**Background**

Workshops that weld steel frames and brackets in medium batches need a floor-mounted, six-axis arc welding robot arm. It must put a torch inside clamped frames without its leads catching on the work. The controller cabinet, with 220 V motor drives, and the welding source already exist and stand beside it. We plan 400 arms a year. It is a middle-priced machine, so cost matters, but not above reach and uptime.

**Goals**

- Reach 1,455 mm from the upright turning axis to the wrist centre, with 10 kg at the tool face.
- Bear 20 N m about the forearm's roll and wrist tilt axes and 11 N m about the tool axis.
- Turn at least ±150° at the base. The lower arm leans 80° back and 135° forward. The upper arm goes 130° up and 75° down. The forearm rolls ±170°, the wrist tilts 90° up and 115° down, and the tool turns ±180°.
- Move at 150°/s or more on the three main axes, and at 250, 190 and 400°/s on the wrist axes.
- Repeat a position within ±0.1 mm.
- Carry 250 A continuously, and keep the welding voltage off the arm.

**Constraints**

- Four M16 anchors on a 260 mm square, on a pedestal top of 350 x 600 mm.
- No more than 220 kg with feeder, full spool and torch.
- No wider than 210 mm beyond the forearm's roll joint.
- Tool face with six M4 threads on a 56 mm circle.
- It carries our wire feeder (two M10 bolts 140 mm apart, Euro torch socket, 4.5 kg) and a 270 mm spool of 1.2 mm wire with a 50 mm hub, 16 kg.
- IP54, in spatter and welding fume.
- Mechanical stops on the three main axes must hold the loaded arm at full speed.

## Design

**Reach and the loads it brings**

I number the axes J1 to J6 from the floor. J2 sits 170 mm forward of J1, the lower arm is 615 mm long, and the wrist centre lies 640 mm forward and 200 mm above J3. That is √(640² + 200²) = 670 mm, and 170 + 615 + 670 = 1,455 mm.

The worst holding case is the stretched arm. The payload alone asks 98 N x 1.385 m = 136 N m at J2. With the arm's weight, feeder and torch I estimate 530 N m at J2 and 170 N m at J3, to be tested. Each kilogram at the wrist centre costs 9.81 x 1.285 = 12.6 N m at J2, so the mass belongs low and far back.

**Where the wire and the torch cable go**

A torch cable outside the forearm has to follow its roll. At 100 mm from the axis, 170° takes up about 300 mm of cable, which hangs as a loop beside the work. I run it through the forearm instead, between the cheeks of a fork and down through a hollow tool flange. A rotating plug at the feeder keeps J4 and J6 from winding it up.

The feeder sits behind the elbow, in line with the forearm, and costs 4.5 x 9.81 x 0.53 = 23 N m at J2 with the arm stretched. The spool would add 83 N m there and take J2 past its reducer's 572 N m, so it hangs on the turret and feeds through a conduit.

**Main axes**

J2 and J3 have cycloidal reducers of 121:1 with their own main bearings. The lower arm stands on one side, bolted to both outputs, with the motors in line on the other side. A two-sided shoulder would need a second lug and bearing where the J2 motor lies.

- J2: a 6 N m motor gives 6 x 121 x 0.8 = 580 N m against 530. The reducer is rated 572 N m at 5 rpm, but only 412 at 15 rpm.
- J3: 2.4 x 121 x 0.8 = 232 N m against 170. The reducer is rated 231 N m at 5 rpm and 167 at 15.
- J1 carries no weight torque. It has 360 N m rated and 1,080 N m peak to accelerate the arm.

With a solid J1 reducer, the leads would wrap round the drum and need about 390 mm of slack for 150° at 150 mm radius. I take a hollow reducer, driven 70:20 from a motor beside it, 114:1 in all. The leads rise through a 50 mm liner in one 31 mm sleeve.

**Stops for a full-speed blow**

I estimate 86 kN at J1's stop and 94 kN at J2's, 11 mm above the pin's seat. A 25 mm pin then sees 94,000 x 11 / 1,530 = about 680 MPa. Quenched and tempered 42CrMo4 yields at 750 MPa and bends before it breaks. A 16 mm pin would see over 2,500 MPa. J3's blow is about 20 kN, 15.5 mm above the seat, which is 770 MPa in a hardened 16 mm pin. Polyurethane sleeves soften slow contact only.

**A forearm with a hole through it**

J4 uses a strain wave unit with a 55 mm bore, 50:1, behind a 48:72 belt. An acetal sleeve with a 47 mm bore shields the cables from the fast input. Beside the 9 mm bundle of wrist leads it leaves 38 mm, and the torch cable's end is 27 mm.

The J5 and J6 motors lie across the fork, above the cable. Motors at the elbow would need concentric drive tubes round that same bore. The price is that the wrist motors' leads must twist with J4. Belts run outside the cheeks under thin covers, and the fork is 186 mm wide over them.

J5 is a strain wave unit of 80:1, with a ball bearing in the opposite cheek. For J6, a hollow unit like J4's is 113 mm across and 50 mm long and would push the tool face outward. I use a 4:1 belt, a 1.5:1 bevel pair and a 12:70 spur pair round the 46 mm bore, 35:1 in all.

- J4: 33 N m rated against 20.
- J5: 27 N m against 20, plus about 2 for the wrist's own weight.
- J6: 14 N m against 11.

**Taking the play out of J6**

Gears have play that the strain wave units do not. An eccentric sleeve, rocked by two set screws, sets the spur mesh, and picked shims set the bevels. With 0.03 mm left in each, the flange has 0.03/35 + 0.03/15/5.83 = 0.0012 rad, or 4 arcmin. The contact tip lies 52 mm off the axis and moves 0.06 mm.

**Castings for 400 a year**

Base, turret and lower arm are ductile iron, which is stiff. Of these only the lower arm loads J2, and its middle is just 0.3 m out. Elbow housing, fork, covers and wrist body are aluminium A356. All are sand cast: patterns suit this volume, and cores make the cable rooms. This asks for about 1.2° of draft on upright walls, 3 mm of stock on most milled faces, and walls of about 8 mm in the lower arm and 5.5 mm in the fork's cheeks. Bearing and reducer seats are machined. Sheet plates and brackets are laser cut steel, and shafts and flanges are turned.

**Keeping 250 A off the arm**

The trunk through J1 has six 16 mm² ropes, 2.6 A/mm², and the torch cable has five, 3.1 A/mm². The 70 mm² cable between them is loaded most, at 3.6. A phenolic bush separates the live torch body from its clamp, and a phenolic disc under the flange is a second barrier. The feeder stands on an insulating plate with bushed bolts. Base, turret, lower arm, elbow and fork are bonded to earth.

**Leads that twist**

J1's trunk turns 167° over 670 mm, or 250° a metre; I specify cable for 360. The wrist leads have 490 mm: 347° a metre at the required 170° of roll, but 388 at J4's full 190°, beyond that grade. They form a harness of their own, with plugs under the elbow's hood, so they can be changed alone.

**Order of assembly and service**

The turret and J1 reducer go down on the base as one unit and are bolted from below; the cable tube follows. Then come the J2 drive, lower arm, elbow, J4 drive, fork and wrist. The flange is built aside with its bearing. Feeder, torch and harnesses follow, then the wrist motors, whose slotted plates tension the belts. Covers and then the spool go on last. The connector plate comes off with its encoder board still plugged in, so the cell can be changed. Each cycloidal reducer has a grease port on both sides.

**Check against the brief**

- Reach: met, 1,455 mm.
- Leads clear of the work: not shown. Past the elbow only the torch's 105 mm sensor lead hangs outside, but the torch cable's bow between the cheeks has to be drawn over J5's whole travel.
- 10 kg payload: not shown. For holding and slow welding J2 has 572 N m against 530, under a tenth on an estimate, so its load has to be worked out from weighed parts. Fast moves at full stretch exceed J2's and J3's 15 rpm ratings and shorten reducer life, which must be calculated from the shops' cycles.
- Wrist moments: met on rated torque, 33, 27 and 14 N m against 20, 22 and 11; wear of J6's gears is to be tested.
- Travel: met. J1 ±167° (150 asked); J2 90° back, 155° forward (80, 135); J3 150° up, 85° down (130, 75); J4 ±190° (170), though its leads keep within their twist only to ±176°, so the controller's limit must come down to that; J5 105° up, 130° down (90, 115); J6 ±210° (180).
- Speed: designed for 170°/s on the main axes and 300, 220 and 500°/s on the wrist. J4's motor then turns at 3,750 rpm, J2's and J3's at 3,430 and J1's at 3,230, above their rated speeds, so this is to be tested.
- Repeatability: to be tested.
- 250 A and insulation: sized as above; heating and insulation to be tested.
- Anchors, tool face, feeder and spool: sizes met, with a 260 mm square, six M4 on 56 mm, M10 bolts 140 mm apart and a 50 mm hub. The brackets' strength in fast moves is still to be calculated.
- Pedestal: met, 300 x 502 mm over the sockets, of 350 x 600.
- Mass: 197 kg estimated of 220 allowed, to be weighed.
- Width beyond the roll joint: met, 186 mm of 210.
- IP54: to be tested. The turret's mouth is open, as J1's trunk arches out of it and must twist freely, and a wiping boot on the J1 tube guards the base. The turret's floor drains, and its motors and plugs are sealed. A sleeve alone would leave the live welding splice inside open to spray and fume, so butyl mastic has to be pressed between its ropes and round the cable, under a cold-shrink rubber tube that keeps squeezing it. Hot-melt glue wouldn't stick to their ETFE and silicone.
- Stops: not yet met at the sockets and lugs, and to be tested. On the estimated blow J1's pin keeps a fifth in hand to yield and J2's only a tenth, and the iron at J2's socket mouth sees 94,000/(25 x 32) + 6 x 94,000 x 27/(25 x 32²) = 710 MPa, so it will give locally. J3's aluminium sockets see about 410 MPa by the same sum, over twice what A356 yields at. Depth alone won't mend it, as the pins bend in their sockets and still press hardest on the mouth. The sockets of all three axes must get wide steel bushes, until this sum, with the bush's width and depth, stays a fifth below yield, as the blow is only estimated. J2's pin must grow to keep that fifth too. J1's and J2's lugs see about 300 MPa, where GJS-400-15 iron yields at 250, and need more section or a stronger grade. The bushes' sizes and the iron's grade have still to be worked out, with bosses that clear J1's trunk, J2's loom and J3's reducer seat; that costs some room and weight. After a hard blow, pin and pad are changed, and socket and reducer checked.
- Cost: not costed; to be priced at 400 a year before release.

Some weak spots stay open. The loom over J3, the outer welding cable and the torch cable bend tightly at the ends of travel and are wear parts. Worn through, the last two could put 250 A on the arm's earth wires, so a bending test must set when they are changed, well before that. Small voids may remain near the base's gate and in the turret's floor, so first castings are to be sectioned, and the gating changed if they do. Some cut edges on castings need deburring by hand.

Open points, not yet in the model that follows:

- Stop sockets, lugs and J2's pin: they hold up its release.
- Splice seal: only the sleeve is drawn.
- J4's limit: the model still allows ±190°, not ±176°.
- Cable change interval: needed before the first arm is delivered.

design.py (build123d, millimetres) builds the pieces and their assembly, and ends with product, the parts list, where each made piece names the folder of its shop programs. Its other words: bodies: what moves as one, the first standing still; joins: how the copies of a body hold; joints: a tree, each at 0 in the pose drawn; couples: gears, screws, belts and cables; cables: drawn only; order: each copy with the way it comes from, and how far; show: about six seconds of the product at work; stands: false if it is held, hung or bolted down; mounted: what a wall, door or bench holds; yearly: how many are made in a year; spec: the ratings, loads, sizes and flows of such a product; drives: what moves each axis; tools: tool points with their payload; unit: two parts of one bought reducer or screw; harnesses: wires and cables with their ends, holds and runs, cut to length. Part 1 of 5:

FILE: design.py
"""Six-axis hollow-wrist arc welding robot: 1455 mm reach, 10 kg payload, with wire spool, feeder and torch.

Each link is drawn in its own frame, x forward, y to the robot's left, z up, with the origin on its joint.
"""
import math
from bisect import bisect
from functools import cache
from itertools import accumulate
from typing import NamedTuple

from build123d import *


DRILL_POINT, JIG_POINT = 140, 118  # carbide drills on the mill and lathe, twist drills in a jig


class Holes(NamedTuple):
    """Like holes whose mouths look toward side, at level on that axis and at spots on the other two.
    kind: drill (through), blind, tap (blind), tap through, ream, dowel (reamed to its foot), flat (counterbore or spot face), bore, or seat (H7, with a lead-in).
    above: metal that stands over the mouth and goes with it."""
    side: str
    level: float
    spots: list
    d: float
    depth: float
    kind: str = "drill"
    above: float = 0
    point: float = DRILL_POINT


class Flat(NamedTuple):
    """A milled face at level, between the corners low and high; with a corner radius it is the floor of a pocket."""
    side: str
    level: float
    low: tuple
    high: tuple
    above: float
    radius: float = 0


class Sawcut(NamedTuple):
    """A cut square to z with its middle at that height, from side in to root, which counts from the z axis."""
    side: str
    root: float
    height: float
    width: float


class Slot(NamedTuple):
    """One pass of an end mill in the face that looks toward side, from the z axis to a spot."""
    side: str
    level: float
    spot: tuple
    width: float
    depth: float


def polar(radius, angle, centre=(0, 0)):
    return centre[0] + radius * math.cos(math.radians(angle)), centre[1] + radius * math.sin(math.radians(angle))


def circle_of(count, diameter, first=0, centre=(0, 0)):
    return [polar(diameter / 2, first + 360 * k / count, centre) for k in range(count)]


def grid_of(across, along, centre=(0, 0)):
    return [(centre[0] + i * across / 2, centre[1] + j * along / 2) for i, j in ((-1, -1), (1, -1), (1, 1), (-1, 1))]


def oblong(low, high, radius):
    """The four circles of a rectangle with round corners."""
    middle = (low[0] + high[0]) / 2, (low[1] + high[1]) / 2
    return [(*corner, radius) for corner in grid_of(high[0] - low[0] - 2 * radius, high[1] - low[1] - 2 * radius, middle)]


def zero_mark(side, level, spot):
    """A hole for the mastering gauge: an axis is at zero when the holes in its two links are in line."""
    return Holes(side, level, [spot], 3, 4, "dowel", 2, JIG_POINT)


# ---- Axes
SHOULDER = (170, 450)  # J2, forward of J1 and above the floor
ARM_LENGTH = 615  # J2 to J3
ELBOW_OFFSET = 200  # J3 to the J4 axis
FORK_LENGTH = 640  # on to the wrist centre
FLANGE_DROP = 100  # wrist centre to the tool face
LEAN, RISE, ROLL, BEND = 14.5, 19.5, 5, 91
TRAVEL = {"J1": (-167, 167), "J2": (-90, 155), "J3": (-150, 85), "J4": (-190, 190), "J5": (-105, 130), "J6": (-210, 210)}
CENTRE, ARM_TOP, ROLL_AXIS, WRIST_AXIS = (0, 0), (0, ARM_LENGTH), (0, ELBOW_OFFSET), (FORK_LENGTH, 0)

# ---- Shop sizes
DRAFT, STOCK, LEAD_IN = 1.2, 3, 0.5  # upright cast walls lean by the draft
SLOPE, BLEND, SMALL_BLEND = math.tan(math.radians(DRAFT)), 12, 4
PITCH = {3: 0.5, 4: 0.7, 5: 0.8, 6: 1, 8: 1.25, 10: 1.5, 12: 1.75, 14: 2, 16: 2}
CAP_HEAD = {3: 5.5, 4: 7, 5: 8.5, 6: 10, 8: 13, 10: 16, 12: 18, 14: 21}  # ISO 4762

# ---- Base: ductile iron, pulled upward
FOOT, FOOT_THICK, ANCHOR_SQUARE = 300, 23, 260
DRUM_D, DRUM_TOP, DRUM_BLEND = 296, 165, 6
BOX_BACK, BOX_FRONT, BOX_TOP, BOX_NECK = -320, -240, 142, 204
DECK, DECK_UNDER = 117, 97  # the J1 carrier stands on the deck
BASE_WELL = [(0, DECK + STOCK), (78, DECK + STOCK), (84, DECK - 3), (129, DECK - 3), (135, DECK + 3), (137, DRUM_TOP), (0, DRUM_TOP)]
BASE_CELLAR = [(0, -30), (106, -30), (107, 14), (130, 16), (138, 24), (137, 94), (130, 101), (84, 101), (78, DECK_UNDER - STOCK),
               (27, DECK_UNDER - STOCK), (26, DECK + 22), (0, DECK + 22)]
BASE_WINDOW, BOX_INSIDE = oblong((-120, 26), (120, 118), 8), BOX_FRONT - 11
J1_PAD = (-163, 0)

# ---- Turret: ductile iron, parted on the middle plane
SKIRT, TURRET_WALL = 168, 8
STOP_LUG, STOP_SIDE, STOP_FOOT, STOP_BLEND = (148, 165), 19, 145, 3  # J1's stop, cast under the skirt
STOP_PLAN = oblong((STOP_LUG[0], -STOP_SIDE), (STOP_LUG[1] + 2 * STOCK, STOP_SIDE), 2)
TURRET_DOME = [(160, -222, 166, -172, 172, 2.1), (196, -220, 166, -171, 171, 2.1), (235, -180, 167, -158, 167, 2.1),
               (280, -105, 172, -126, 150, 2.1), (320, -42, 182, -84, 112, 2.2), (362, 15, 196, -46, 66, 2.4)]  # z, x from, to, y from, to, fullness
LUG_R, LUG_FACE, LUG_BACK, NECK_BLEND = 103, -52, 4, 6
TURRET_NECK = [(117, 224, 50), (*SHOULDER, LUG_R), (92, 226, 50)]
CRADLE = [(0, 0), (34, 1.5), (66, 7), (88, 20), (102, 42)]  # y, and how far the neck's outline has drawn in there
CRADLE_TOP = [(1, 424), (34, 393), (80, 372)]
CABLE_BOX_SIDE, CABLE_BOX_TOP, CABLE_BOX_BULGE, LID_FRONT = 173, 288, 34, -116
CABLE_BOX = [(-182, 220, 32), (-14, 223, 34), (-58, 240, 48), (-194, 268, 20)]
TURRET_MOUTH = [(22, -18, 22), (62, 36, 12), (62, 110, 12), (-52, 136, 12), (-122, 84, 20), (-122, -52, 20)]
J1_MOTOR, J1_MOTOR_SEAT, J1_CASE_SEAT, GEAR_ROOF = (0, 90), 257, 173, 221
TRUNK_BRACKET_X, TRUNK_BRACKET_TOE, TRUNK_BRACKET_WIDE = -68, -29, 32  # it holds the trunk upright beside the J1 axis
J2_PAD_R, J2_LUGS = 121, [(-71, -22, 12), (200, -12, 34)]  # angle and flanks; pad and pin both meet the rear lug before the arm reaches the lid

# ---- Lower arm: ductile iron, parted on its inner face
ARM_INNER, ARM_SEAT, ARM_FLOOR, ARM_WALL = -85, -96, -117, 8
ARM_FOOT_R, ARM_HEAD_R = 97, 76
ARM_FRONT = [(55, 102), (22, 165), (-1, 225), (-13, 300), (-11, 372), (0, 432), (19, 487), (46, 540)]
ARM_BACK = [(-100, 540), (-124, 470), (-142, 385), (-146, 310), (-143, 240), (-133, 175), (-115, 90)]
ARM_CROWN = [(-110, -112, 112, -121, -122), (-20, -114, 112, -121, -123), (60, -124, 98, -123, -132), (168, -146, 40, -124, -151), (310, -162, 4, -117, -162),
             (460, -142, 26, -122, -151), (560, -110, 76, -123, -131), (630, -92, 92, -121, -123), (700, -90, 90, -121, -122)]  # z, x from, to, y at the edges, y at the crown
FOOT_POCKET = [(0, 0, 89), (-52, 138, 33)]
HEAD_POCKET = [(*ARM_TOP, 67), (-46, 490, 32)]
WELD_CLAMPS = [((-68, 207), 17), ((-70, 412), -14)]  # place, and slant of the arm there
CLAMP_PAD, ZERO_LUG_FACE, STOP_LUG_FACE = -160, -71, -58
J2_PAD, J2_PAD_SEAT = polar(J2_PAD_R, 97), -72

# ---- Elbow housing: aluminium, parted on the middle plane
ELBOW_RIGHT, ELBOW_LEFT, ELBOW_FACE, ELBOW_WALL = -44, 26, -56, 7
STRUT = [(-58, -42, 34), (56, -58, 18), (238, 144, 18), (238, 190, 18), (140, 190, 18), (52, 152, -58), (-52, 40, 40)]
BARREL_D, BARREL_BACK, BARREL_FRONT = 128, 100, 256
SIDE_BOX = [(133, 154, 30), (178, 170, 46), (192, 240, 32), (141, 234, 38)]
GUSSET = [(150, 130, 32), (180, 150, 38), (160, 170, 32)]  # it blends the side box into the strut
SIDE_BOX_FACE, HOOD_CREST, HOOD_FACE, HOOD_WALL = -102, -136, -165, 4
SPOUT, SPOUT_ANGLE = (70, 121), 42
SPOUT_SLOT, SPOUT_SEAL = 27, (2, 62)  # the spout is open toward the strut, so that the hood goes on over the laid loom
SPOUT_ROWS = [(0, -28, 28, -27, 27, 2), (18, -28, 31, -27, 27, 2.1), (43, -33, 44, -27, 27, 2.5), (67, -41, 55, -27, 27, 3), (95, -42, 52, -26, 26, 3.2)]
J4_MOTOR, J4_LEDGE = (97, 216), 134
BELT_CASE = [(0, 204, 69), (*J4_MOTOR, 54)]
BRACKET_SEAT = -92
J3_PADS, J3_PAD_SEAT = [polar(92, 10), polar(92, 107)], -48  # the upper one meets the arm before the hood does
EYE, EYE_BOSS_TOP, EYE_BOSS_WIDE = (197, -8), 291, 44

# ---- Fork and its covers: aluminium, parted on the middle plane
FORK_ROOT, CHEEK_INNER, CHEEK_WEB, CHEEK_FACE, COVER_FACE, FORK_WALL = 257, 56.5, 62, 76, 93, 5.5
CHEEK = [(*WRIST_AXIS, 55), (345, -150, 260), (310, 66, 42), (296, 8, 22), (388, -62, -78)]
FORK_NECK = [(FORK_ROOT - 6, -64, 64, -64, 64, 2), (275, -64, 65, -64, 64, 2), (320, -62, 72, -67, 67, 2.4), (380, -58, 78, -70, 70, 3.4), (450, -52, 72, -70, 70, 4.5)]
FORK_SCOOP = [(284, -70), (300, -46), (330, -16), (375, 4), (420, 7), (460, 0)]
ROOT_RING_D, ROOT_RING_FRONT = 131, 264
CHEEK_LUG, CHEEK_LUG_FACE, CHEEK_KNOB = oblong((470, -2), (496, 24), 8), 42, (466, -3)

# ---- Wrist body: aluminium, pulled along the tool axis
WRIST_SIDE, WRIST_SLOT, EAR_R, WRIST_ROOF, WRIST_BOTTOM, PLATE_BOTTOM = 54, 26, 49, -44, -75, -84
WRIST_PLAN = [(57, -31, 9), (57, 31, 9), (36, 45, 9), (-36, 45, 9), (-57, 31, 9), (-57, -31, 9), (-36, -45, 9), (36, -45, 9)]

# ---- Bought drives, to catalogue sizes
class Servo(NamedTuple):
    frame: float
    pilot: float
    bolts: float
    screw: float
    shaft: float
    reach: float
    body: float
    cap: float
    sockets: list  # mouths of the power and encoder sockets
    aim: tuple  # the way their plugs come out


class Cycloidal(NamedTuple):
    """Heights count from the face that the case is bolted to, toward the output."""
    flange: float
    pilot: float
    output: float
    bore: float
    thick: float
    nose: float  # end of the case on the output side
    face: float  # output face
    spigot: float  # end of the case on the motor side
    back: float
    case_bolts: list
    case_screw: float


class Stop(NamedTuple):
    """A stop's pin: diameter, length in its socket, and length that carries the pad."""
    d: float
    sunk: float
    out: float


class Key(NamedTuple):
    """A parallel key: width, height over the shaft, and depth of the hub's keyway."""
    width: float
    over: float
    keyway: float


SERVO_110 = Servo(110, 95, 130, 8, 19, 55, 160, 26, [(78, -20, -128), (78, 20, -128)], (0, 0, 1))
SERVO_130 = Servo(130, 110, 145, 8, 22, 57, 134, 20, [(88, -22, -104), (88, 22, -104)], (0, 0, 1))
SERVO_80 = Servo(80, 70, 90, 6, 19, 35, 118, 22, [(74, 14, -66), (66, 14, -100)], (0, 1, 0))
SERVO_60 = Servo(60, 50, 70, 5, 14, 30, 92, 24, [(56, -9, -68), (56, 11, -68)], (0.8, 0, 0.6))
SERVO_40 = Servo(40, 30, 46, 4, 8, 25, 94, 20, [(26, 0, -101), (26, -14, -101)], (0, 0, 1))
RV_50C = Cycloidal(222, 182, 152, 66, 24, 38, J1_CASE_SEAT - DECK, -14, -18, circle_of(8, 204, 22.5), 10)
RV_40E = Cycloidal(190, 160, 135, 38, 23, 31, LUG_FACE - ARM_SEAT, -14, -28, circle_of(16, 175, 11.25), 8)
RV_20E = Cycloidal(145, 124, 105, 26, 20, 27, ELBOW_FACE - ARM_SEAT, -12, -25, circle_of(16, 135, 11.25), 6)
CLEARANCE = {3: 3.4, 4: 4.5, 5: 5.5, 6: 6.6, 8: 9, 10: 11, 12: 13.5, 14: 15.5}
O_RING, O_RING_GROOVE = 2, (2.7, 1.6)  # cord; width and depth, for 20% squeeze
# The stretched arm with 10 kg at full speed strikes a stop with up to 86 kN at J1 and 94 kN at J2, 11 above the pin's seat:
# 675 MPa in a pin that yields at 750 and then bends without breaking, and about 300 MPa in the lugs. J3's pins take 20 kN.
MAIN_STOP, ELBOW_STOP, STOP_PAD_WALL = Stop(25, 32, 18), Stop(16, 24, 21), 3
KEYS = {8: Key(3, 1.2, 1.4), 14: Key(5, 2, 2.3), 19: Key(6, 2.5, 2.8), 22: Key(6, 2.5, 2.8)}  # DIN 6885, by shaft


def moved(spots, by):
    return [(x + by[0], y + by[1]) for x, y in spots]


def ring_recess(side, level, spot, spigot):
    """Room for an O-ring round a spigot, under its flange."""
    return Holes(side, level, [spot], spigot + 2 * O_RING_GROOVE[0], O_RING_GROOVE[1], "bore")


def two_groups(middle, outer, angle):
    """A cycloidal carrier's six screws: three on each side of its cranks."""
    return [polar(r, angle + half + off) for half in (0, 180) for r, off in ((outer, -35), (middle, 0), (outer, 35))]


J1_OUTPUT_BOLTS, J1_CRANKS, J1_SPIGOT = circle_of(9, 125, 0), circle_of(3, 122, 60), 93
J2_OUTPUT_BOLTS, J2_CRANKS, J2_DOWEL, J2_PORT = two_groups(43, 50, 16), circle_of(2, 76, -74), polar(52, -44), polar(50, -71)
J3_OUTPUT_BOLTS, J3_CRANKS, J3_DOWEL, J3_PORT = two_groups(33, 38, -4), circle_of(2, 60, 86), polar(40, 56), polar(37, 90)
J4_CASE_D, J4_OUTPUT_D, J4_SEAT, J4_CASE_LENGTH, J4_INPUT_FACE, J4_BORE = 113, 88, 196, 50, 190, 55
J4_CASE_BOLTS, J4_OUTPUT_BOLTS, J4_INPUT_BOLTS = circle_of(12, 103, 15), circle_of(8, 72, 22.5), circle_of(6, 77)
J5_CASE_D, J5_FLANGE_D, J5_OUTPUT_D, J5_SEAT, J5_FACE = 63, 79, 38, -64, -37
J5_CASE_BOLTS, J5_OUTPUT_BOLTS = circle_of(6, 71, 15), circle_of(6, 27)
J5_MOTOR, J6_MOTOR, MOTOR_SEAT, MOTOR_PLATE_SPAN = (392, 68), (322, 68), 63, 64
J4_PLATE_SPAN, SLEEVE_D = 76, 52
J6_PINION, TRUNNION_CIRCLE = (0, 41), 46
TRUNNION_BOLTS = circle_of(4, TRUNNION_CIRCLE, 45)
TUBE_D, TUBE_BOLTS = 60, circle_of(3, 74, 20)
CLIP_REACH = 11  # from a loom clip's screw to the side of its ring

# ---- Machining of the base
BASE_SOLE = Flat("-Z", 0, (BOX_BACK - 10, -FOOT / 2 - 2), (FOOT / 2 + 2, FOOT / 2 + 2), STOCK)
BASE_BACK = Flat("-X", BOX_BACK, (-FOOT / 2 - 2, -5), (FOOT / 2 + 2, BOX_TOP + 2), STOCK + 2)
ANCHOR_FACES = Holes("+Z", FOOT_THICK, grid_of(ANCHOR_SQUARE, ANCHOR_SQUARE), 34, 1.5, "flat")  # for washers ISO 7089 M16
ANCHOR_HOLES = Holes("-Z", 0, ANCHOR_FACES.spots, 18, FOOT_THICK)  # for M16 anchors
FLOOR_RECESS = Holes("-Z", 0, [CENTRE], 244, 5, "bore")
FLOOR_TAPS = Holes("-Z", FLOOR_RECESS.depth, circle_of(6, 228, 30), 4, 11, "tap through")
DECK_UNDERSIDE = Holes("-Z", DECK_UNDER - STOCK, [CENTRE], 166, STOCK, "bore")
DECK_FACE = Holes("+Z", DECK + STOCK, [CENTRE], 166, STOCK, "bore")
DECK_PILOT = Holes("+Z", DECK, [CENTRE], J1_SPIGOT, 7, "seat")
DECK_BORE = Holes("+Z", DECK - DECK_PILOT.depth, [CENTRE], TUBE_D, DECK - DECK_UNDER - DECK_PILOT.depth + STOCK + 1, "seat")
DECK_BOLTS = Holes("+Z", DECK, J1_OUTPUT_BOLTS, 11, DECK - DECK_UNDER)
TUBE_RING_RECESS = ring_recess("-Z", DECK_UNDER, CENTRE, TUBE_D)
TUBE_TAPS = Holes("-Z", DECK_UNDER, TUBE_BOLTS, 5, 9, "tap")
BASE_POST_TAP = Holes("-Z", 101, [(-88, -20)], 6, 13, "tap through")
J1_PIN_HOLE = Holes("+Z", BOX_TOP, [J1_PAD], MAIN_STOP.d, MAIN_STOP.sunk, "seat")
J1_BOSS_FOOT = BOX_TOP - MAIN_STOP.sunk - 8
EARTH_BAR, EARTH_BAR_SIZE, EARTH_WAYS, EARTH_PITCH = (-102, 72), (7, 86, 9), 9, 7  # middle; width, length, height
BASE_EARTH_TAPS = Holes("-X", BOX_INSIDE, circle_of(2, EARTH_BAR_SIZE[1] - 10, 90, EARTH_BAR), 4, 8, "tap")
CONNECTOR_TAPS = Holes("-X", BOX_BACK, [(y, z) for y in (-126, -42, 42, 126) for z in (15, 129)], 5, 13, "tap through")
BASE_ZERO = zero_mark("+Z", BOX_TOP, (-228, 0))
BASE_CLAMPING = Holes("+Z", DECK - 3, circle_of(8, 190, 22.5), 8, 14)  # for the fixture's screws, plugged afterwards
# Each cycloidal reducer has one grease port on its motor side and one on its output side, so that new grease drives the old out through it
J1_DRAIN = Holes("+Z", DECK - DECK_PILOT.depth, [(-10, 39)], 8, 6, "flat")
J1_DRAIN_WAY = Holes("+Y", DRUM_D / 2 - 2, [(J1_DRAIN.spots[0][0], 105.5)], 10, 107, "blind", point=JIG_POINT)
J1_DRAIN_TAP = J1_DRAIN_WAY._replace(d=12, depth=17, kind="tap")
WEEP_HOLE = Holes("+Y", J1_DRAIN_WAY.level, [(20, DECK - 1)], 6, 24, "blind", point=JIG_POINT)  # keeps the well dry below the reducer's seal
BASE_CUTS = [BASE_CLAMPING, BASE_SOLE, FLOOR_RECESS, FLOOR_TAPS, DECK_UNDERSIDE, TUBE_RING_RECESS, TUBE_TAPS, BASE_POST_TAP, DECK_FACE, DECK_PILOT, DECK_BORE, DECK_BOLTS,
             ANCHOR_FACES, ANCHOR_HOLES, J1_PIN_HOLE, BASE_BACK, CONNECTOR_TAPS, BASE_EARTH_TAPS, BASE_ZERO, J1_DRAIN, J1_DRAIN_WAY, J1_DRAIN_TAP, WEEP_HOLE]

# ---- Machining of the turret
TURRET_FLOOR, TURRET_DECK, NOSE_WALL = 181, GEAR_ROOF + 13, -132
TURRET_HUB = [(0, 180), (113, 180), (113, 201), (91, 205), (87, TURRET_DECK), (0, TURRET_DECK)]
GEAR_CORE = [(0, 140), (86, 140), (87, 186), (74, 186), (73, GEAR_ROOF - STOCK), (29, GEAR_ROOF - STOCK), (29, 250), (0, 250)]
J1_CASE_FACE = Holes("-Z", SKIRT, [CENTRE], 228, J1_CASE_SEAT - SKIRT, "bore")
J1_CASE_PILOT = Holes("-Z", J1_CASE_SEAT, [CENTRE], RV_50C.pilot, 16, "seat")
GEAR_ROOM = Holes("-Z", J1_CASE_SEAT + 16, [CENTRE], 156, GEAR_ROOF - J1_CASE_SEAT - 16, "bore")
TUBE_SEAL_SEAT = Holes("-Z", GEAR_ROOF, [CENTRE], 75, 8, "seat")
TUBE_WAY = Holes("-Z", GEAR_ROOF + 8, [CENTRE], 64, 6, "bore")
J1_CASE_TAPS = Holes("-Z", J1_CASE_SEAT, RV_50C.case_bolts, 10, 19, "tap")
J1_MOTOR_FACE = Flat("+Z", J1_MOTOR_SEAT, (-57, J1_MOTOR[1] - 56), (57, J1_MOTOR[1] + 57), STOCK, 9)
J1_RING_RECESS = ring_recess("+Z", J1_MOTOR_SEAT, J1_MOTOR, SERVO_110.pilot)
J1_MOTOR_PILOT = Holes("+Z", J1_MOTOR_SEAT - J1_RING_RECESS.depth, [J1_MOTOR], SERVO_110.pilot, 7 - J1_RING_RECESS.depth, "seat")
PINION_ROOM = Holes("+Z", J1_MOTOR_SEAT - 7, [J1_MOTOR], 52, 61.5, "bore")
J1_MOTOR_TAPS = Holes("+Z", J1_MOTOR_SEAT, circle_of(4, SERVO_110.bolts, 45, J1_MOTOR), 8, 16, "tap through")
J1_GREASE = Holes("+Z", TURRET_DECK, [(-46, -38)], 10, 14, "tap through")
TRUNK_BRACKET_TAPS = Holes("+Z", TURRET_DECK + 10, circle_of(2, 16, 0, (TRUNK_BRACKET_X, TRUNK_BRACKET_TOE + 10)), 6, 14, "tap")
TRUNK_PAD = Flat("+Z", TRUNK_BRACKET_TAPS.level, (TRUNK_BRACKET_X - 22, TRUNK_BRACKET_TOE - 6), (TRUNK_BRACKET_X + 22, 2), STOCK, 9)
TURRET_EARTH_TAP = Holes("+Z", 200, [(-150, 96)], 5, 10, "tap")
LID_FACE = Flat("+Z", CABLE_BOX_TOP, (-258, -180), (LID_FRONT + 6, 180), 6)
LID_TAPS = Holes("+Z", CABLE_BOX_TOP, [(x, s * y) for x, y in ((-126, 152), (-203, 152), (-232, 56)) for s in (-1, 1)], 5, 9, "tap")
LUG_SPOT = Holes("-Y", LUG_FACE - STOCK, [SHOULDER], 198, STOCK, "bore")
J2_CASE_PILOT = Holes("-Y", LUG_FACE, [SHOULDER], RV_40E.pilot, 30, "seat")
J2_MOTOR_PILOT = Holes("-Y", LUG_FACE + 30, [SHOULDER], SERVO_130.pilot, LUG_BACK - LUG_FACE - 30 + STOCK + 1, "seat")
J2_CASE_TAPS = Holes("-Y", LUG_FACE, moved(RV_40E.case_bolts, SHOULDER), 8, 20, "tap")
J2_MOTOR_FACE = Holes("+Y", LUG_BACK + STOCK, [SHOULDER], 178, STOCK, "bore")
J2_RING_RECESS = ring_recess("+Y", LUG_BACK, SHOULDER, SERVO_130.pilot)
J2_MOTOR_TAPS = Holes("+Y", LUG_BACK, circle_of(4, SERVO_130.bolts, 45, SHOULDER), 8, 16, "tap")
LUG_TOP = Flat("+Z", SHOULDER[1] + LUG_R - 2, (SHOULDER[0] - 25, LUG_FACE), (SHOULDER[0] + 25, 20), 3)
J2_GREASE = Holes("+Z", LUG_TOP.level, [(SHOULDER[0], -32)], 10, 27, "tap through")
BOX_SIDE = Flat("-Y", -CABLE_BOX_SIDE, (-222, 160), (50, 300), STOCK)
BOX_BOLTS = [(-203, 240), (-172, 197), (-68, 197.5), (2, 205), (-44, 276), (-138, 280)]
RIGHT_BOX_TAPS = Holes("-Y", -CABLE_BOX_SIDE, BOX_BOLTS, 5, 7, "tap")
LEFT_BOX_TAPS = Holes("+Y", CABLE_BOX_SIDE, [(-198, 266), (-186, 208), (-90, 204), (-90, 272)], 8, 13, "tap")
NOSE_CLIP_TAP = Holes("-Y", NOSE_WALL, [(-42, 252)], 6, 12, "tap")
SKIRT_FACE = Flat("-Z", SKIRT, (-230, -180), (180, 180), SKIRT - STOP_FOOT + 2 * STOCK)  # but for the stop's lug
STOP_FACE = Flat("-Z", STOP_FOOT, (STOP_LUG[0] - 8, -STOP_SIDE - 8), (STOP_LUG[1] + 2, STOP_SIDE + 8), 2 * STOCK)
J2_ZERO_OFFSET = 17
TURRET_ZEROS = [zero_mark("-X", -221, (0, SKIRT + 7)), zero_mark("+Z", LUG_TOP.level, (SHOULDER[0] + J2_ZERO_OFFSET, -42))]
# Holes for the fixture's screws. Those outside the base's drum stay open as drains; those over its well are plugged
TURRET_PLUGS = Holes("-Z", SKIRT, [(-102, 80), (-66, 120), (65, 110)], 8, 14)
TURRET_CLAMPING = TURRET_PLUGS._replace(spots=[*((-146, y) for y in (-110, -80, -40, 40, 80)), (-185, 0), *TURRET_PLUGS.spots])
TURRET_CUTS = [STOP_FACE, TURRET_CLAMPING, TURRET_EARTH_TAP, *TURRET_ZEROS,
               J1_CASE_FACE, J1_CASE_PILOT, GEAR_ROOM, TUBE_SEAL_SEAT, TUBE_WAY, J1_CASE_TAPS, J1_MOTOR_FACE, J1_RING_RECESS, J1_MOTOR_PILOT, PINION_ROOM, J1_MOTOR_TAPS, J1_GREASE,
               TRUNK_PAD, TRUNK_BRACKET_TAPS, LID_FACE, LID_TAPS, LUG_SPOT, J2_CASE_PILOT, J2_MOTOR_PILOT, J2_CASE_TAPS, LUG_TOP, J2_GREASE, J2_MOTOR_FACE, J2_RING_RECESS,
               J2_MOTOR_TAPS, BOX_SIDE, RIGHT_BOX_TAPS, LEFT_BOX_TAPS, NOSE_CLIP_TAP]

# ---- Machining of the lower arm
ARM_TUNNEL = [(110, -108, 38, -118, -131), (168, -121, 10, -123, -143), (310, -138, -24, -122, -154), (460, -117, -2, -122, -143), (520, -97, 24, -119, -130)]
ARM_CLIP_SEAT = -106
ARM_SEATS = [Holes("+Y", ARM_INNER, [spot], unit.output, ARM_INNER - ARM_SEAT, "seat") for spot, unit in ((CENTRE, RV_40E), (ARM_TOP, RV_20E))]
ARM_FLOORS = [Holes("-Y", ARM_FLOOR - STOCK, [pocket[0][:2]], 2 * pocket[0][2] - 1, STOCK, "bore") for pocket in (FOOT_POCKET, HEAD_POCKET)]
FOOT_BOLTS = Holes("-Y", ARM_FLOOR, J2_OUTPUT_BOLTS, CLEARANCE[14], ARM_SEAT - ARM_FLOOR)
HEAD_BOLTS = Holes("-Y", ARM_FLOOR, moved(J3_OUTPUT_BOLTS, ARM_TOP), CLEARANCE[10], ARM_SEAT - ARM_FLOOR)
ARM_DOWELS = Holes("+Y", ARM_SEAT, [J2_DOWEL, *moved([J3_DOWEL], ARM_TOP)], 8, 12, "dowel", point=JIG_POINT)
# The pilot centres each carrier, and a diamond pin only clocks it. Its lands lie square to the line between the two, so that their
# distance may be off by 0.08: 0.06 at the pin and 0.02 at the pilot. The screws' friction carries the torque.
DIAMOND_D, DIAMOND_LENGTH, DIAMOND_LAND, DIAMOND_WAIST = ARM_DOWELS.d - 0.03, 8, 2, 6.4
DIAMOND_SHANK = ARM_DOWELS.d + 0.01  # m6, pressed into the arm; the floors of the two blind holes trap the pin
ARM_GREASE = Holes("-Y", ARM_FLOOR, [J2_PORT, *moved([J3_PORT], ARM_TOP)], 10, ARM_SEAT - ARM_FLOOR, "tap through")
ARM_CLIP_TAP = Holes("-Y", ARM_CLIP_SEAT, [(-33, 142)], 6, 12, "tap")
ARM_EARTH_TAP = Holes("-Y", -99, [(-72, 96)], 5, 8.5, "tap")
ARM_ZEROS = [zero_mark("+Y", ZERO_LUG_FACE, (J2_ZERO_OFFSET, 116)), zero_mark("+Y", STOP_LUG_FACE, (0, ARM_LENGTH - 108))]
J2_PIN_HOLE = Holes("+Y", J2_PAD_SEAT, [J2_PAD], MAIN_STOP.d, J2_PAD_SEAT - ARM_CLIP_SEAT + 1, "ream")
SADDLE_SPAN = 34
CLAMP_FACES = Holes("-Y", CLAMP_PAD - 2, [spot for spot, _ in WELD_CLAMPS], 58, 2, "bore")
CLAMP_TAPS = Holes("-Y", CLAMP_PAD, [polar(SADDLE_SPAN / 2, slant + half, spot) for spot, slant in WELD_CLAMPS for half in (0, 180)], 5, 16, "tap through")
ARM_DRAINS = Holes("+Y", ARM_INNER, [(-78, 74), (14, 95), (-22, 526), (-64, 556)], 7, ARM_WALL + 1)  # they also take the fixture's screws
LOWER_ARM_CUTS = [ARM_DRAINS, *ARM_SEATS, J2_PIN_HOLE, *ARM_FLOORS, FOOT_BOLTS, HEAD_BOLTS, ARM_DOWELS, ARM_GREASE, ARM_CLIP_TAP, ARM_EARTH_TAP, *ARM_ZEROS, CLAMP_FACES, CLAMP_TAPS]

# ---- Machining of the elbow housing and its hood
STRUT_ROOM = [(108, 12, 18), (206, 121, 18), (140, 156, 18), (52, 152, -66), (70, 68, 10)]
HOOD_BOLTS = [(216, 232), (216, 190), (160, 132), (111, 222)]
J3_CASE_FACE = Holes("-Y", ELBOW_FACE - STOCK, [CENTRE], 154, STOCK, "bore")
J3_CASE_PILOT = Holes("-Y", ELBOW_FACE, [CENTRE], RV_20E.pilot, 16, "seat")
J3_MOTOR_SEAT = 10
J3_CASE_TAPS = Holes("-Y", ELBOW_FACE, RV_20E.case_bolts, 6, 17, "tap")
J3_MOTOR_FACE = Holes("+Y", ELBOW_LEFT, [CENTRE], 114, ELBOW_LEFT - J3_MOTOR_SEAT, "bore")
J3_RING_RECESS = ring_recess("+Y", J3_MOTOR_SEAT, CENTRE, SERVO_80.pilot)
J3_MOTOR_PILOT = Holes("+Y", J3_MOTOR_SEAT - J3_RING_RECESS.depth, [CENTRE], SERVO_80.pilot, 24 - J3_RING_RECESS.depth, "seat")
J3_MOTOR_TURN = 227
J3_MOTOR_TAPS = Holes("+Y", J3_MOTOR_SEAT, circle_of(4, SERVO_80.bolts, J3_MOTOR_TURN + 45), 6, 14, "tap")
J3_GREASE = Holes("-Z", -76, [(26, -22)], 10, 29, "tap through")
J3_PAD_FACES = Holes("-Y", J3_PAD_SEAT - 2, J3_PADS, 28, 2, "flat")
J3_PIN_HOLES = Holes("-Y", J3_PAD_SEAT, J3_PADS, ELBOW_STOP.d, ELBOW_STOP.sunk + 1, "ream")
SIDE_BOX_RIM = Flat("-Y", SIDE_BOX_FACE, (98, 120), (228, 276), STOCK)
HOOD_TAPS = Holes("-Y", SIDE_BOX_FACE, HOOD_BOLTS, 5, 12, "tap")
ELBOW_POST_TAP = Holes("-Y", SIDE_BOX_FACE, [(139, 152)], 6, 12, "tap")
BARREL_FACE = Flat("+X", BARREL_FRONT, (-68, 128), (68, 268), STOCK + 1)
J4_CASE_BORE = Holes("+X", BARREL_FRONT, [ROLL_AXIS], J4_CASE_D, BARREL_FRONT - J4_SEAT, "seat")
BULKHEAD, SHAFT_TUNNEL_R = J4_SEAT - 18, 50
J4_INPUT_WAY = Holes("+X", J4_SEAT, [ROLL_AXIS], 90, J4_SEAT - BULKHEAD + 1, "bore")
J4_CASE_TAPS = Holes("+X", J4_SEAT, moved(J4_CASE_BOLTS, ROLL_AXIS), 5, 12, "tap")
BELT_CASE_FACE = Flat("-X", BARREL_BACK, (-72, 132), (155, 275), STOCK + 2)
J4_PLATE_ROOM = Holes("-X", BARREL_BACK, [J4_MOTOR], 96, J4_LEDGE - BARREL_BACK, "bore")
J4_PLATE_TAPS = Holes("-X", J4_LEDGE, circle_of(2, J4_PLATE_SPAN, 90, J4_MOTOR), 5, 12, "tap through")
BELT_COVER_TAPS = Holes("-X", BARREL_BACK, [(-40, 242), (-42, 164), (48, 261), (60, 165)], 5, 9, "tap")
REAR_PORTS = Holes("-X", BARREL_BACK + 2, [(-84, 168), (-84, 198)], 20, 10, above=2)  # the feeder's leads, the wrist's leads
LEFT_PORT = Holes("+Y", ELBOW_LEFT, [(146, 104)], 20, ELBOW_WALL + 1)
BRACKET_FACE = Flat("-X", BRACKET_SEAT, (-34, -42), (26, 46), STOCK + 1)
BRACKET_TAPS = Holes("-X", BRACKET_SEAT, grid_of(32, 60, (-4, 2)), 8, 18, "tap")
EYE_FACE = Holes("+Z", EYE_BOSS_TOP, [EYE], 32, 2, "flat")
EYE_TAP = Holes("+Z", EYE_BOSS_TOP - EYE_FACE.depth, [EYE], 12, 22, "tap")  # for a lifting eye DIN 580 M12, 340 kg: collar 30, shank 20.5
ELBOW_EARTH_TAP = Holes("+Y", ELBOW_LEFT, [(118, 52)], 5, ELBOW_WALL + 1, "tap through")
SIDE_BOX_TAP = Holes("+X", 225, [(-94, 210)], 8, ELBOW_WALL + 3, "tap through")  # a spare port, plugged
ELBOW_ZEROS = [zero_mark("-Z", -75, (0, ELBOW_FACE + 6)), zero_mark("+Y", BARREL_D / 2, (BARREL_FRONT - 5, ELBOW_OFFSET))]
ELBOW_CUTS = [J3_CASE_FACE, J3_CASE_PILOT, J3_CASE_TAPS, J3_PAD_FACES, J3_PIN_HOLES, SIDE_BOX_RIM, HOOD_TAPS, ELBOW_POST_TAP, J3_MOTOR_FACE, J3_RING_RECESS, J3_MOTOR_PILOT, J3_MOTOR_TAPS,
              LEFT_PORT, BARREL_FACE, J4_CASE_BORE, J4_INPUT_WAY, J4_CASE_TAPS, BELT_CASE_FACE, J4_PLATE_ROOM, J4_PLATE_TAPS, BELT_COVER_TAPS, REAR_PORTS, BRACKET_FACE, BRACKET_TAPS, J3_GREASE,
              EYE_FACE, EYE_TAP, ELBOW_EARTH_TAP, SIDE_BOX_TAP, *ELBOW_ZEROS]
HOOD_RIM = Flat("+Y", SIDE_BOX_FACE, SIDE_BOX_RIM.low, SIDE_BOX_RIM.high, STOCK)
HOOD_WELLS = Holes("-Y", HOOD_FACE, HOOD_BOLTS, 10, 33, "flat")
HOOD_HOLES = Holes("-Y", HOOD_FACE + HOOD_WELLS.depth, HOOD_BOLTS, CLEARANCE[5], SIDE_BOX_FACE - HOOD_FACE - HOOD_WELLS.depth)
HOOD_CUTS = [HOOD_RIM, HOOD_WELLS, HOOD_HOLES]

# ---- Machining of the fork and its covers
ROOT_INSIDE, MOUTH_R, MOUTH_ROOF, HUMP_FRONT = 271, 46, 41, 434
MOTOR_ROOM = oblong((292, 46), (428, 94), 6)
COVER_BOLTS = [(688, -6), (608, 56), (514.5, 74.5), (420, 94), (303, 101), (276.5, 46.5), (302, -6), (382, 22.5), (483, -2.5), (583, -33.5)]
CHEEK_FACES = [Flat(side, sign * CHEEK_FACE, (262, -60), (700, 116), STOCK) for side, sign in (("-Y", -1), ("+Y", 1))]
RIGHT_COVER_TAPS, LEFT_COVER_TAPS = (Holes(face.side, face.level, COVER_BOLTS, 4, 10, "tap") for face in CHEEK_FACES)
PLATE_SEATS = [Flat(side, sign * MOTOR_SEAT, (x - 41, z - 21.5), (x + 41, z + 21.5), CHEEK_FACE - MOTOR_SEAT, 20) for side, sign, (x, z) in (("-Y", -1, J5_MOTOR), ("+Y", 1, J6_MOTOR))]
J5_PLATE_TAPS = Holes("-Y", -MOTOR_SEAT, circle_of(2, MOTOR_PLATE_SPAN, 0, J5_MOTOR), 4, 11, "tap")
J6_PLATE_TAPS = Holes("+Y", MOTOR_SEAT, circle_of(2, MOTOR_PLATE_SPAN, 0, J6_MOTOR), 4, 11, "tap")
J5_FLANGE_FACE = Holes("-Y", J5_SEAT - STOCK, [WRIST_AXIS], 82, STOCK, "bore")
J5_CASE_BORE = Holes("-Y", J5_SEAT, [WRIST_AXIS], J5_CASE_D, 9, "seat")
J5_CASE_TAPS = Holes("-Y", J5_SEAT, moved(J5_CASE_BOLTS, WRIST_AXIS), 4, 8, "tap through")
CHEEK_BOSS = 69
CHEEK_BOSS_FACE = Holes("+Y", CHEEK_BOSS + STOCK, [WRIST_AXIS], 82, STOCK, "bore")
CHEEK_BEARING_SEAT = Holes("+Y", CHEEK_BOSS, [WRIST_AXIS], 71.99, 9, "seat")  # a 6811 bearing is pressed in
TRUNNION_WAY = Holes("+Y", CHEEK_BOSS - 9, [WRIST_AXIS], 67, 5, "bore")
ROOT_FACE = Flat("-X", FORK_ROOT, (-68, -68), (68, 68), STOCK + 1)
ROOT_PILOT = Holes("-X", FORK_ROOT, [CENTRE], J4_OUTPUT_D, 3, "seat")
ROOT_WAY = Holes("-X", FORK_ROOT + 3, [CENTRE], SLEEVE_D + 0.4, ROOT_INSIDE - FORK_ROOT, "seat")  # it turns on the roll sleeve's end
ROOT_BACK_FACE = Holes("+X", ROOT_INSIDE + 2, [CENTRE], 81.5, 2, "bore")
ROOT_BOLTS = Holes("-X", FORK_ROOT + 3, J4_OUTPUT_BOLTS, CLEARANCE[5], ROOT_INSIDE - FORK_ROOT - 1)
HUMP_PORT = Holes("-Z", MOUTH_ROOF, [((J5_MOTOR[0] + J6_MOTOR[0]) / 2, 0)], 20, 5, above=1)
FORK_EARTH_TAP = Holes("-Z", MOUTH_ROOF, [(419, 0)], 5, HUMP_PORT.depth + 1, "tap through")
NOSE_HOLES = [Holes(face.side, face.level, COVER_BOLTS[:1], 3.3, CHEEK_FACE - CHEEK_INNER) for face in CHEEK_FACES]  # the foremost cover screws' holes go through
FORK_ZEROS = [zero_mark("+Y", ROOT_RING_D / 2, ((FORK_ROOT + ROOT_RING_FRONT) / 2, 0)), zero_mark("-Z", -56, (FORK_LENGTH, CHEEK_INNER + 5))]
FORK_CUTS = [*CHEEK_FACES, RIGHT_COVER_TAPS, LEFT_COVER_TAPS, *PLATE_SEATS, J5_PLATE_TAPS, J6_PLATE_TAPS, J5_FLANGE_FACE, J5_CASE_BORE, J5_CASE_TAPS, CHEEK_BOSS_FACE,
             CHEEK_BEARING_SEAT, TRUNNION_WAY, ROOT_FACE, ROOT_PILOT, ROOT_WAY, ROOT_BOLTS, HUMP_PORT, FORK_EARTH_TAP, *NOSE_HOLES, *FORK_ZEROS]
COVER_WALL = 4
COVER_RIM = Flat("+Y", -CHEEK_FACE, CHEEK_FACES[0].low, CHEEK_FACES[0].high, 2)
COVER_WELLS = Holes("-Y", -COVER_FACE, COVER_BOLTS, 8, 5, "flat")
COVER_HOLES = Holes("-Y", COVER_WELLS.depth - COVER_FACE, COVER_BOLTS, CLEARANCE[4], COVER_FACE - CHEEK_FACE - COVER_WELLS.depth)
COVER_CUTS = [COVER_RIM, COVER_WELLS, COVER_HOLES]

# ---- Machining of the wrist body
GEAR_CEILING, CARTRIDGE_ROOF, J6_BEARING_TOP, EAR_BORE = -51, -61.5, -68, 38
# J6's play is set on assembly, to 0.03 in each mesh: 4 arcmin at the flange, 0.06 at the contact tip. Two set screws rock the pinion's
# eccentric sleeve, 0.06 each way in the centre distance, and lock it; then a shim is picked for each bevel gear's mounting distance.
ECCENTRIC_D, ECCENTRICITY, MOUNTING, MESH_SHIM = 22, 0.4, 21, 0.3
WRIST_SOLE = Flat("-Z", WRIST_BOTTOM, (-70, -62), (70, 62), STOCK)
WRIST_SIDES = [Flat(side, sign * WRIST_SIDE, (-60, WRIST_BOTTOM - 5), (60, EAR_R + 3), STOCK + 2) for side, sign in (("-Y", -1), ("+Y", 1))]
CARTRIDGE_SEAT = Holes("-Z", WRIST_BOTTOM, [CENTRE], 98, CARTRIDGE_ROOF - WRIST_BOTTOM, "seat")  # for the wrist plate's boss
J6_GEAR_ROOM = Holes("-Z", CARTRIDGE_ROOF, [CENTRE], 73, GEAR_CEILING - CARTRIDGE_ROOF, "bore")
NECK_SEAL_SEAT = Holes("-Z", GEAR_CEILING, [CENTRE], 58, 4, "seat")
NECK_WAY = Holes("-Z", GEAR_CEILING + 4, [CENTRE], 50.2, 4, "bore")
ECCENTRIC_SEAT = Holes("-Z", WRIST_BOTTOM, [(-ECCENTRICITY, J6_PINION[1])], ECCENTRIC_D, MESH_SHIM - MOUNTING - WRIST_BOTTOM, "seat")
J6_SHAFT_WAY = Holes("-Z", MESH_SHIM - MOUNTING, [J6_PINION], 16, 6, "flat")
MESH_SCREW_WAYS = Holes("-X", -52, circle_of(2, 9, 0, (J6_PINION[1], -33)), 5, 28, "blind", point=JIG_POINT)
MESH_TAPS = Holes("-X", MESH_SCREW_WAYS.level + MESH_SCREW_WAYS.depth, MESH_SCREW_WAYS.spots, 4, 16, "tap through")
WRIST_PLATE_TAPS = Holes("-Z", WRIST_BOTTOM, grid_of(96, 76), 4, 10, "tap")
EAR_CUP = Holes("-Y", -WRIST_SIDE, [CENTRE], J5_CASE_D + 3, WRIST_SIDE + J5_FACE - 2, "bore")
EAR_PILOT = Holes("-Y", J5_FACE - 2, [CENTRE], J5_OUTPUT_D, 2, "seat")
EAR_BOLTS = Holes("-Y", J5_FACE, J5_OUTPUT_BOLTS, CLEARANCE[5], 12)
BEVEL_ROOM = Holes("+Y", WRIST_SIDE, [CENTRE], EAR_BORE, WRIST_SIDE - WRIST_SLOT + 2, "seat")
EAR_HEAD_ROOM = Holes("+Y", 1 - WRIST_SLOT, [CENTRE], EAR_BORE - 1, 6, "bore")
EAR_CAP_FACE = Holes("-Y", WRIST_SLOT - 1, [CENTRE], EAR_BORE + 6, 2.5, "bore")
TRUNNION_TAPS = Holes("+Y", WRIST_SIDE, TRUNNION_BOLTS, 4, 10, "tap")
WRIST_GREASE = [Holes(side, sign * 66, [(-22, -56)], 6, 40, "tap through") for side, sign in (("+X", 1), ("-X", -1))]
WRIST_ZERO = zero_mark("-X", -EAR_R, (J6_PINION[1], 0))
WRIST_CUTS = [WRIST_SOLE, CARTRIDGE_SEAT, J6_GEAR_ROOM, NECK_SEAL_SEAT, NECK_WAY, ECCENTRIC_SEAT, J6_SHAFT_WAY, MESH_SCREW_WAYS, MESH_TAPS, WRIST_PLATE_TAPS, *WRIST_SIDES,
              EAR_CUP, EAR_PILOT, EAR_BOLTS, BEVEL_ROOM, EAR_HEAD_ROOM, EAR_CAP_FACE, TRUNNION_TAPS, *WRIST_GREASE, WRIST_ZERO]

# ---- Gears, pulleys and shafts
class Teeth(NamedTuple):
    module: float
    count: int
    start: float
    end: float
    shift: float = 0
    backlash: float = 0.05

    @property
    def tip(self):
        return self.module * (self.count + 2 + 2 * self.shift)


J1_WHEEL_TEETH, J1_PINION_TEETH = Teeth(2, 70, 202, 218), Teeth(2, 20, 201, 219)
J1_HUB_D, J1_PINION_TOP = 32, J1_MOTOR_SEAT - 7
WHEEL_BORE = 70
WHEEL_WELLS = Holes("+Z", J1_WHEEL_TEETH.end, circle_of(6, 85), 11, 7, "flat")
WHEEL_HOLES = Holes("+Z", J1_WHEEL_TEETH.end - 7, WHEEL_WELLS.spots, CLEARANCE[6], 9)
J6_THINNING = 0.015  # each gear's half of the play
J6_WHEEL_TEETH, J6_PINION_TEETH = Teeth(1, 70, -64, -52, -0.4, J6_THINNING), Teeth(1, 12, -64.4, -51.6, 0.4, J6_THINNING)
BEVEL_MODULE, BEVEL_TEETH, BEVEL_FACE = 1.25, (16, 24), 6
BELT_PITCH, GROOVE_D, GROOVE_DEPTH, BELT_BACK = 3, 2, 1.25, 1.2  # HTD 3M
J4_PULLEYS, J5_PULLEYS, J6_PULLEYS = (48, 72), (28, 28), (18, 72)
J4_BELT, WRIST_BELT = (107, 116), (79, 85)  # the belts' edges along their axes
WRIST_BORE, FLANGE_D, JOURNAL_D, NECK_D, J6_BEARING_BOTTOM = 46, 65, 60, 50, J6_BEARING_TOP - 8
SHAFT_FLAT, SHIM = 0.5, 0.2
J6_WHEEL_FITS = (WRIST_BORE + 2.95, JOURNAL_D - 0.02, NECK_D)  # spigot, journal, seal track


def pulley_d(teeth):
    return round(teeth * BELT_PITCH / math.pi - 0.76, 2)


def cross_hole(diameter, at, pin):
    return Holes("+X", diameter / 2, [(0, at)], pin, diameter + 1, "ream")


def stepped(*steps):
    """The outline (radius, z) of a shaft or bore: z at one end, then a diameter and the z at which it ends, and so on."""
    return [(d / 2, z) for d, start, end in zip(steps[1::2], steps[::2], steps[2::2]) for z in (start, end)]

def eased(profile, size):
    """The outline with a chamfer at both ends; a negative size opens a bore's mouths."""
    (r0, z0), *middle, (r1, z1) = profile
    return [(r0 - size, z0), (r0, z0 + abs(size)), *middle, (r1, z1 - abs(size)), (r1 - size, z1)]


class Turning(NamedTuple):
    outside: list
    bore: list = None


def turning(outside, bore=None, edge=0.3):
    return Turning(eased(stepped(*outside), edge), bore and eased(stepped(outside[0], *bore, outside[-1]), -edge))


TUBE_BORE, TUBE_TOP, LINER_BORE, LINER_RIM, RIM_HIGH = 54, TURRET_DECK + 2, 50, 62, 8
LINER_NECK, BOOT_BORE = (58, TUBE_TOP + 4), 55  # the neck's diameter and top; the boot's free bore, which it stretches by 5%
CABLE_TUBE = turning((DECK_UNDER - 4, 86, DECK_UNDER, TUBE_D - 0.04, TUBE_TOP), (TUBE_BORE,), 0.8)
TUBE_LINER = Turning(eased(stepped(DECK_UNDER - 6, TUBE_BORE + 0.08, TUBE_TOP, *LINER_NECK, LINER_RIM, TUBE_TOP + RIM_HIGH), 0.4),  # the trunk slides on it, and its rim carries the boot
                     [(LINER_BORE / 2 + 1.2, DECK_UNDER - 6), *stepped(DECK_UNDER, LINER_BORE, TUBE_TOP), (LINER_BORE / 2 + 2, TUBE_TOP + RIM_HIGH)])
TUBE_HOLES = Holes("-Z", DECK_UNDER - 4, TUBE_BOLTS, CLEARANCE[5], 4)
J1_WHEEL = turning((J1_WHEEL_TEETH.start, J1_WHEEL_TEETH.tip, J1_WHEEL_TEETH.end), (WHEEL_BORE,), 0.5)
J1_PINION = turning((J1_PINION_TEETH.start, J1_PINION_TEETH.tip, J1_PINION_TEETH.end, J1_HUB_D, J1_PINION_TOP), (SERVO_110.shaft,), 0.5)
J4_PULLEY = turning((J4_BELT[0] - 0.5, pulley_d(J4_PULLEYS[1]), J4_BELT[1], 61, J4_INPUT_FACE - 6, 86, J4_INPUT_FACE, J4_BORE + 4.96, J4_INPUT_FACE + 3), (J4_BORE,))
J4_PULLEY_HOLES = Holes("+Z", J4_INPUT_FACE, J4_INPUT_BOLTS, CLEARANCE[3], 6)
BELT_COVER_THICK = 3
SLEEVE_SEAT = BARREL_BACK - BELT_COVER_THICK
ROLL_SLEEVE = turning((SLEEVE_SEAT - 5, 76, SLEEVE_SEAT, SLEEVE_D, ROOT_INSIDE), (47,), 0.8)
SLEEVE_HOLES = Holes("-Z", SLEEVE_SEAT - 5, circle_of(3, 65, 90), CLEARANCE[3], 5)
# At J6's peak of 30 N m the needle bearing carries 1.2 kN of its static 6.8, the 698 0.35 of 0.9, and the 3000 0.7 kN on a row, of 1.6
SMALL_BEARING_SEAT, SMALL_JOURNAL, SMALL_BEARING = 18.99, 8.009, -MOUNTING - 6  # M7 and m5 for a 698 bearing
NEEDLE_SEAT, NEEDLE_TRACK, NEEDLE_LENGTH, CUP_PRESS = 13.99, 9.997, 12, 0.04  # N6 and h5 for an HK1012, whose cup is oversize until it is pressed in
INPUT_SEAT, INPUT_JOURNAL = 25.99, 10.009  # M7 and m5 for a double-row 3000
PINION_BACK, TRUNNION_LIP = J6_PINION[1] + MOUNTING, CHEEK_BOSS + 2
INPUT_BEARING = (PINION_BACK + MESH_SHIM, PINION_BACK + MESH_SHIM + 12)
TRUNNION = turning((WRIST_SIDE - 2.5, EAR_BORE - 0.03, WRIST_SIDE, 55.01, CHEEK_BOSS, 60, TRUNNION_LIP, 32, INPUT_BEARING[1] + 1.2),
                   (32, WRIST_SIDE + 4, INPUT_SEAT, INPUT_BEARING[1], 23))
TRUNNION_HOLES = Holes("+Z", TRUNNION_LIP, TRUNNION_BOLTS, CLEARANCE[4], TRUNNION_LIP - WRIST_SIDE)
CIRCLIP_GROOVE = Holes("+Z", INPUT_BEARING[0], [CENTRE], 27.2, 1.3, "bore")  # DIN 472, 26 x 1.2
BEVEL_HUB = 14
BEVEL_PINION_PIN, BEVEL_WHEEL_PIN, PULLEY_PIN = cross_hole(BEVEL_HUB, 18.4, 2.5), cross_hole(BEVEL_HUB, 15.5, 3), cross_hole(20, 77, 2.5)
BEVEL_SEAT, PULLEY_SEAT = 7.98, 7.99
PIN_SPRING, BOND_GAP = 0.09, 0.02  # a coiled pin is drawn so much over its hole; free, it is 0.12 to 0.24 over
MAIN_STOP_PIN = turning((-MAIN_STOP.sunk, MAIN_STOP.d - 2 * BOND_GAP, MAIN_STOP.out), edge=1)
INPUT_SHAFT = turning((PINION_BACK - 10, BEVEL_SEAT, PINION_BACK, INPUT_JOURNAL, INPUT_BEARING[1], PULLEY_SEAT, WRIST_BELT[1] + 2))
PINION_SHAFT = turning((J6_PINION_TEETH.start, J6_PINION_TEETH.tip, J6_PINION_TEETH.end, NEEDLE_TRACK, SMALL_BEARING, SMALL_JOURNAL, -MOUNTING, BEVEL_SEAT, -8))
INPUT_SHAFT_HOLES = [cross_hole(8, J6_PINION[1] + BEVEL_PINION_PIN.spots[0][1], BEVEL_PINION_PIN.d), cross_hole(8, PULLEY_PIN.spots[0][1], PULLEY_PIN.d)]
PINION_SHAFT_HOLE = cross_hole(8, -BEVEL_WHEEL_PIN.spots[0][1], BEVEL_WHEEL_PIN.d)
ECCENTRIC = turning((GEAR_CEILING, ECCENTRIC_D - 0.03, -MOUNTING))
ECCENTRIC_BORES = [Holes("+Z", -MOUNTING, [(ECCENTRICITY, 0)], SMALL_BEARING_SEAT, -MOUNTING - SMALL_BEARING, "seat"),
                   Holes("-Z", GEAR_CEILING, [(ECCENTRICITY, 0)], NEEDLE_SEAT, SMALL_BEARING - GEAR_CEILING, "seat")]
ECCENTRIC_FLAT = Sawcut("-X", 8.6, MESH_TAPS.spots[0][1], 4.5)
J6_PULLEY = turning((INPUT_BEARING[1] + 0.2, 13, INPUT_BEARING[1] + 0.7, 20, WRIST_BELT[0] - 0.2, pulley_d(J6_PULLEYS[1]), WRIST_BELT[1] + 2), (8,))
PULLEY_WINDOWS = Holes("+Z", WRIST_BELT[1] + 2, circle_of(4, TRUNNION_CIRCLE, 45 - 180 / BEVEL_TEETH[0]), 9, 8.2)  # the trunnion's screws pass them
J6_WHEEL_SHOULDER = J6_BEARING_BOTTOM + SHIM  # short of the bearing's face, so that the flange clamps the inner ring
J6_WHEEL = turning((J6_BEARING_BOTTOM - 2, J6_WHEEL_FITS[0], J6_WHEEL_SHOULDER, J6_WHEEL_FITS[1], J6_BEARING_TOP, 65, J6_WHEEL_TEETH.start, J6_WHEEL_TEETH.tip, J6_WHEEL_TEETH.end,
                    NECK_D, GEAR_CEILING + 3.8), (WRIST_BORE,))
J6_WHEEL_TAPS = Holes("-Z", J6_WHEEL_SHOULDER, circle_of(6, 54.5), 3, 7, "tap")
TOOL_FLANGE = turning((-FLANGE_DROP, FLANGE_D, J6_BEARING_BOTTOM), (WRIST_BORE, J6_BEARING_BOTTOM - 2.5, WRIST_BORE + 3))
FLANGE_WELLS = Holes("-Z", -FLANGE_DROP, J6_WHEEL_TAPS.spots, 6, 13, "flat")
FLANGE_HOLES = Holes("-Z", FLANGE_WELLS.depth - FLANGE_DROP, J6_WHEEL_TAPS.spots, CLEARANCE[3], FLANGE_DROP + J6_BEARING_BOTTOM - FLANGE_WELLS.depth)
TOOL_TAPS = Holes("-Z", -FLANGE_DROP, circle_of(6, 56, 30), 4, 11, "tap")  # tool face: six M4 on PCD 56
TOOL_DOWEL = Holes("-Z", -FLANGE_DROP, [polar(28, 15.8)], 3, 6, "ream")
FLANGE_ZERO = zero_mark("+X", FLANGE_D / 2, (0, 4 - FLANGE_DROP))._replace(depth=2.5)
# The wrist plate is the RA6008's housing: the outer ring lies in an unbroken seat, below the pinion, and a steel ring with eight screws clamps it.
# A shim is picked so that it stands 0.01 to 0.02 proud. At J5's peak of 56 N m it stays clamped, and the ledge under it bears 45 MPa.
PLATE_SPIGOT, PLATE_LEDGE, LEDGE_BORE = CARTRIDGE_SEAT.d - 0.04, J6_BEARING_BOTTOM - SHIM, 70
J6_BEARING_SEAT = Holes("+Z", J6_BEARING_TOP, [CENTRE], 76, J6_BEARING_TOP - PLATE_LEDGE, "seat")
CLAMP_RING = turning((J6_BEARING_TOP, 95, J6_BEARING_TOP + 3), (LEDGE_BORE,))
CLAMP_RING_TAPS = Holes("+Z", J6_BEARING_TOP, circle_of(8, 86, 22.5), 3, 6.5, "tap")
CLAMP_RING_HOLES = Holes("+Z", J6_BEARING_TOP + 3, CLAMP_RING_TAPS.spots, CLEARANCE[3], 3)
FLANGE_SEAL_SEAT = Holes("-Z", PLATE_BOTTOM, [CENTRE], 88, 5, "seat")
FLANGE_WAY = Holes("-Z", PLATE_BOTTOM + FLANGE_SEAL_SEAT.depth, [CENTRE], LEDGE_BORE, J6_BEARING_TOP - PLATE_BOTTOM - FLANGE_SEAL_SEAT.depth + 0.5, "bore")
PLATE_WELLS = Holes("-Z", PLATE_BOTTOM, WRIST_PLATE_TAPS.spots, 8, 4, "flat")
PLATE_HOLES = Holes("-Z", PLATE_BOTTOM + PLATE_WELLS.depth, PLATE_WELLS.spots, CLEARANCE[4], WRIST_BOTTOM - PLATE_BOTTOM - PLATE_WELLS.depth)
PLATE_ZERO = zero_mark("-Z", PLATE_BOTTOM, (50, 0))

# ---- Torch
INSULATOR_FACE, RING_FACE, RING_FLAT = -FLANGE_DROP - 3, -FLANGE_DROP - 17, -31
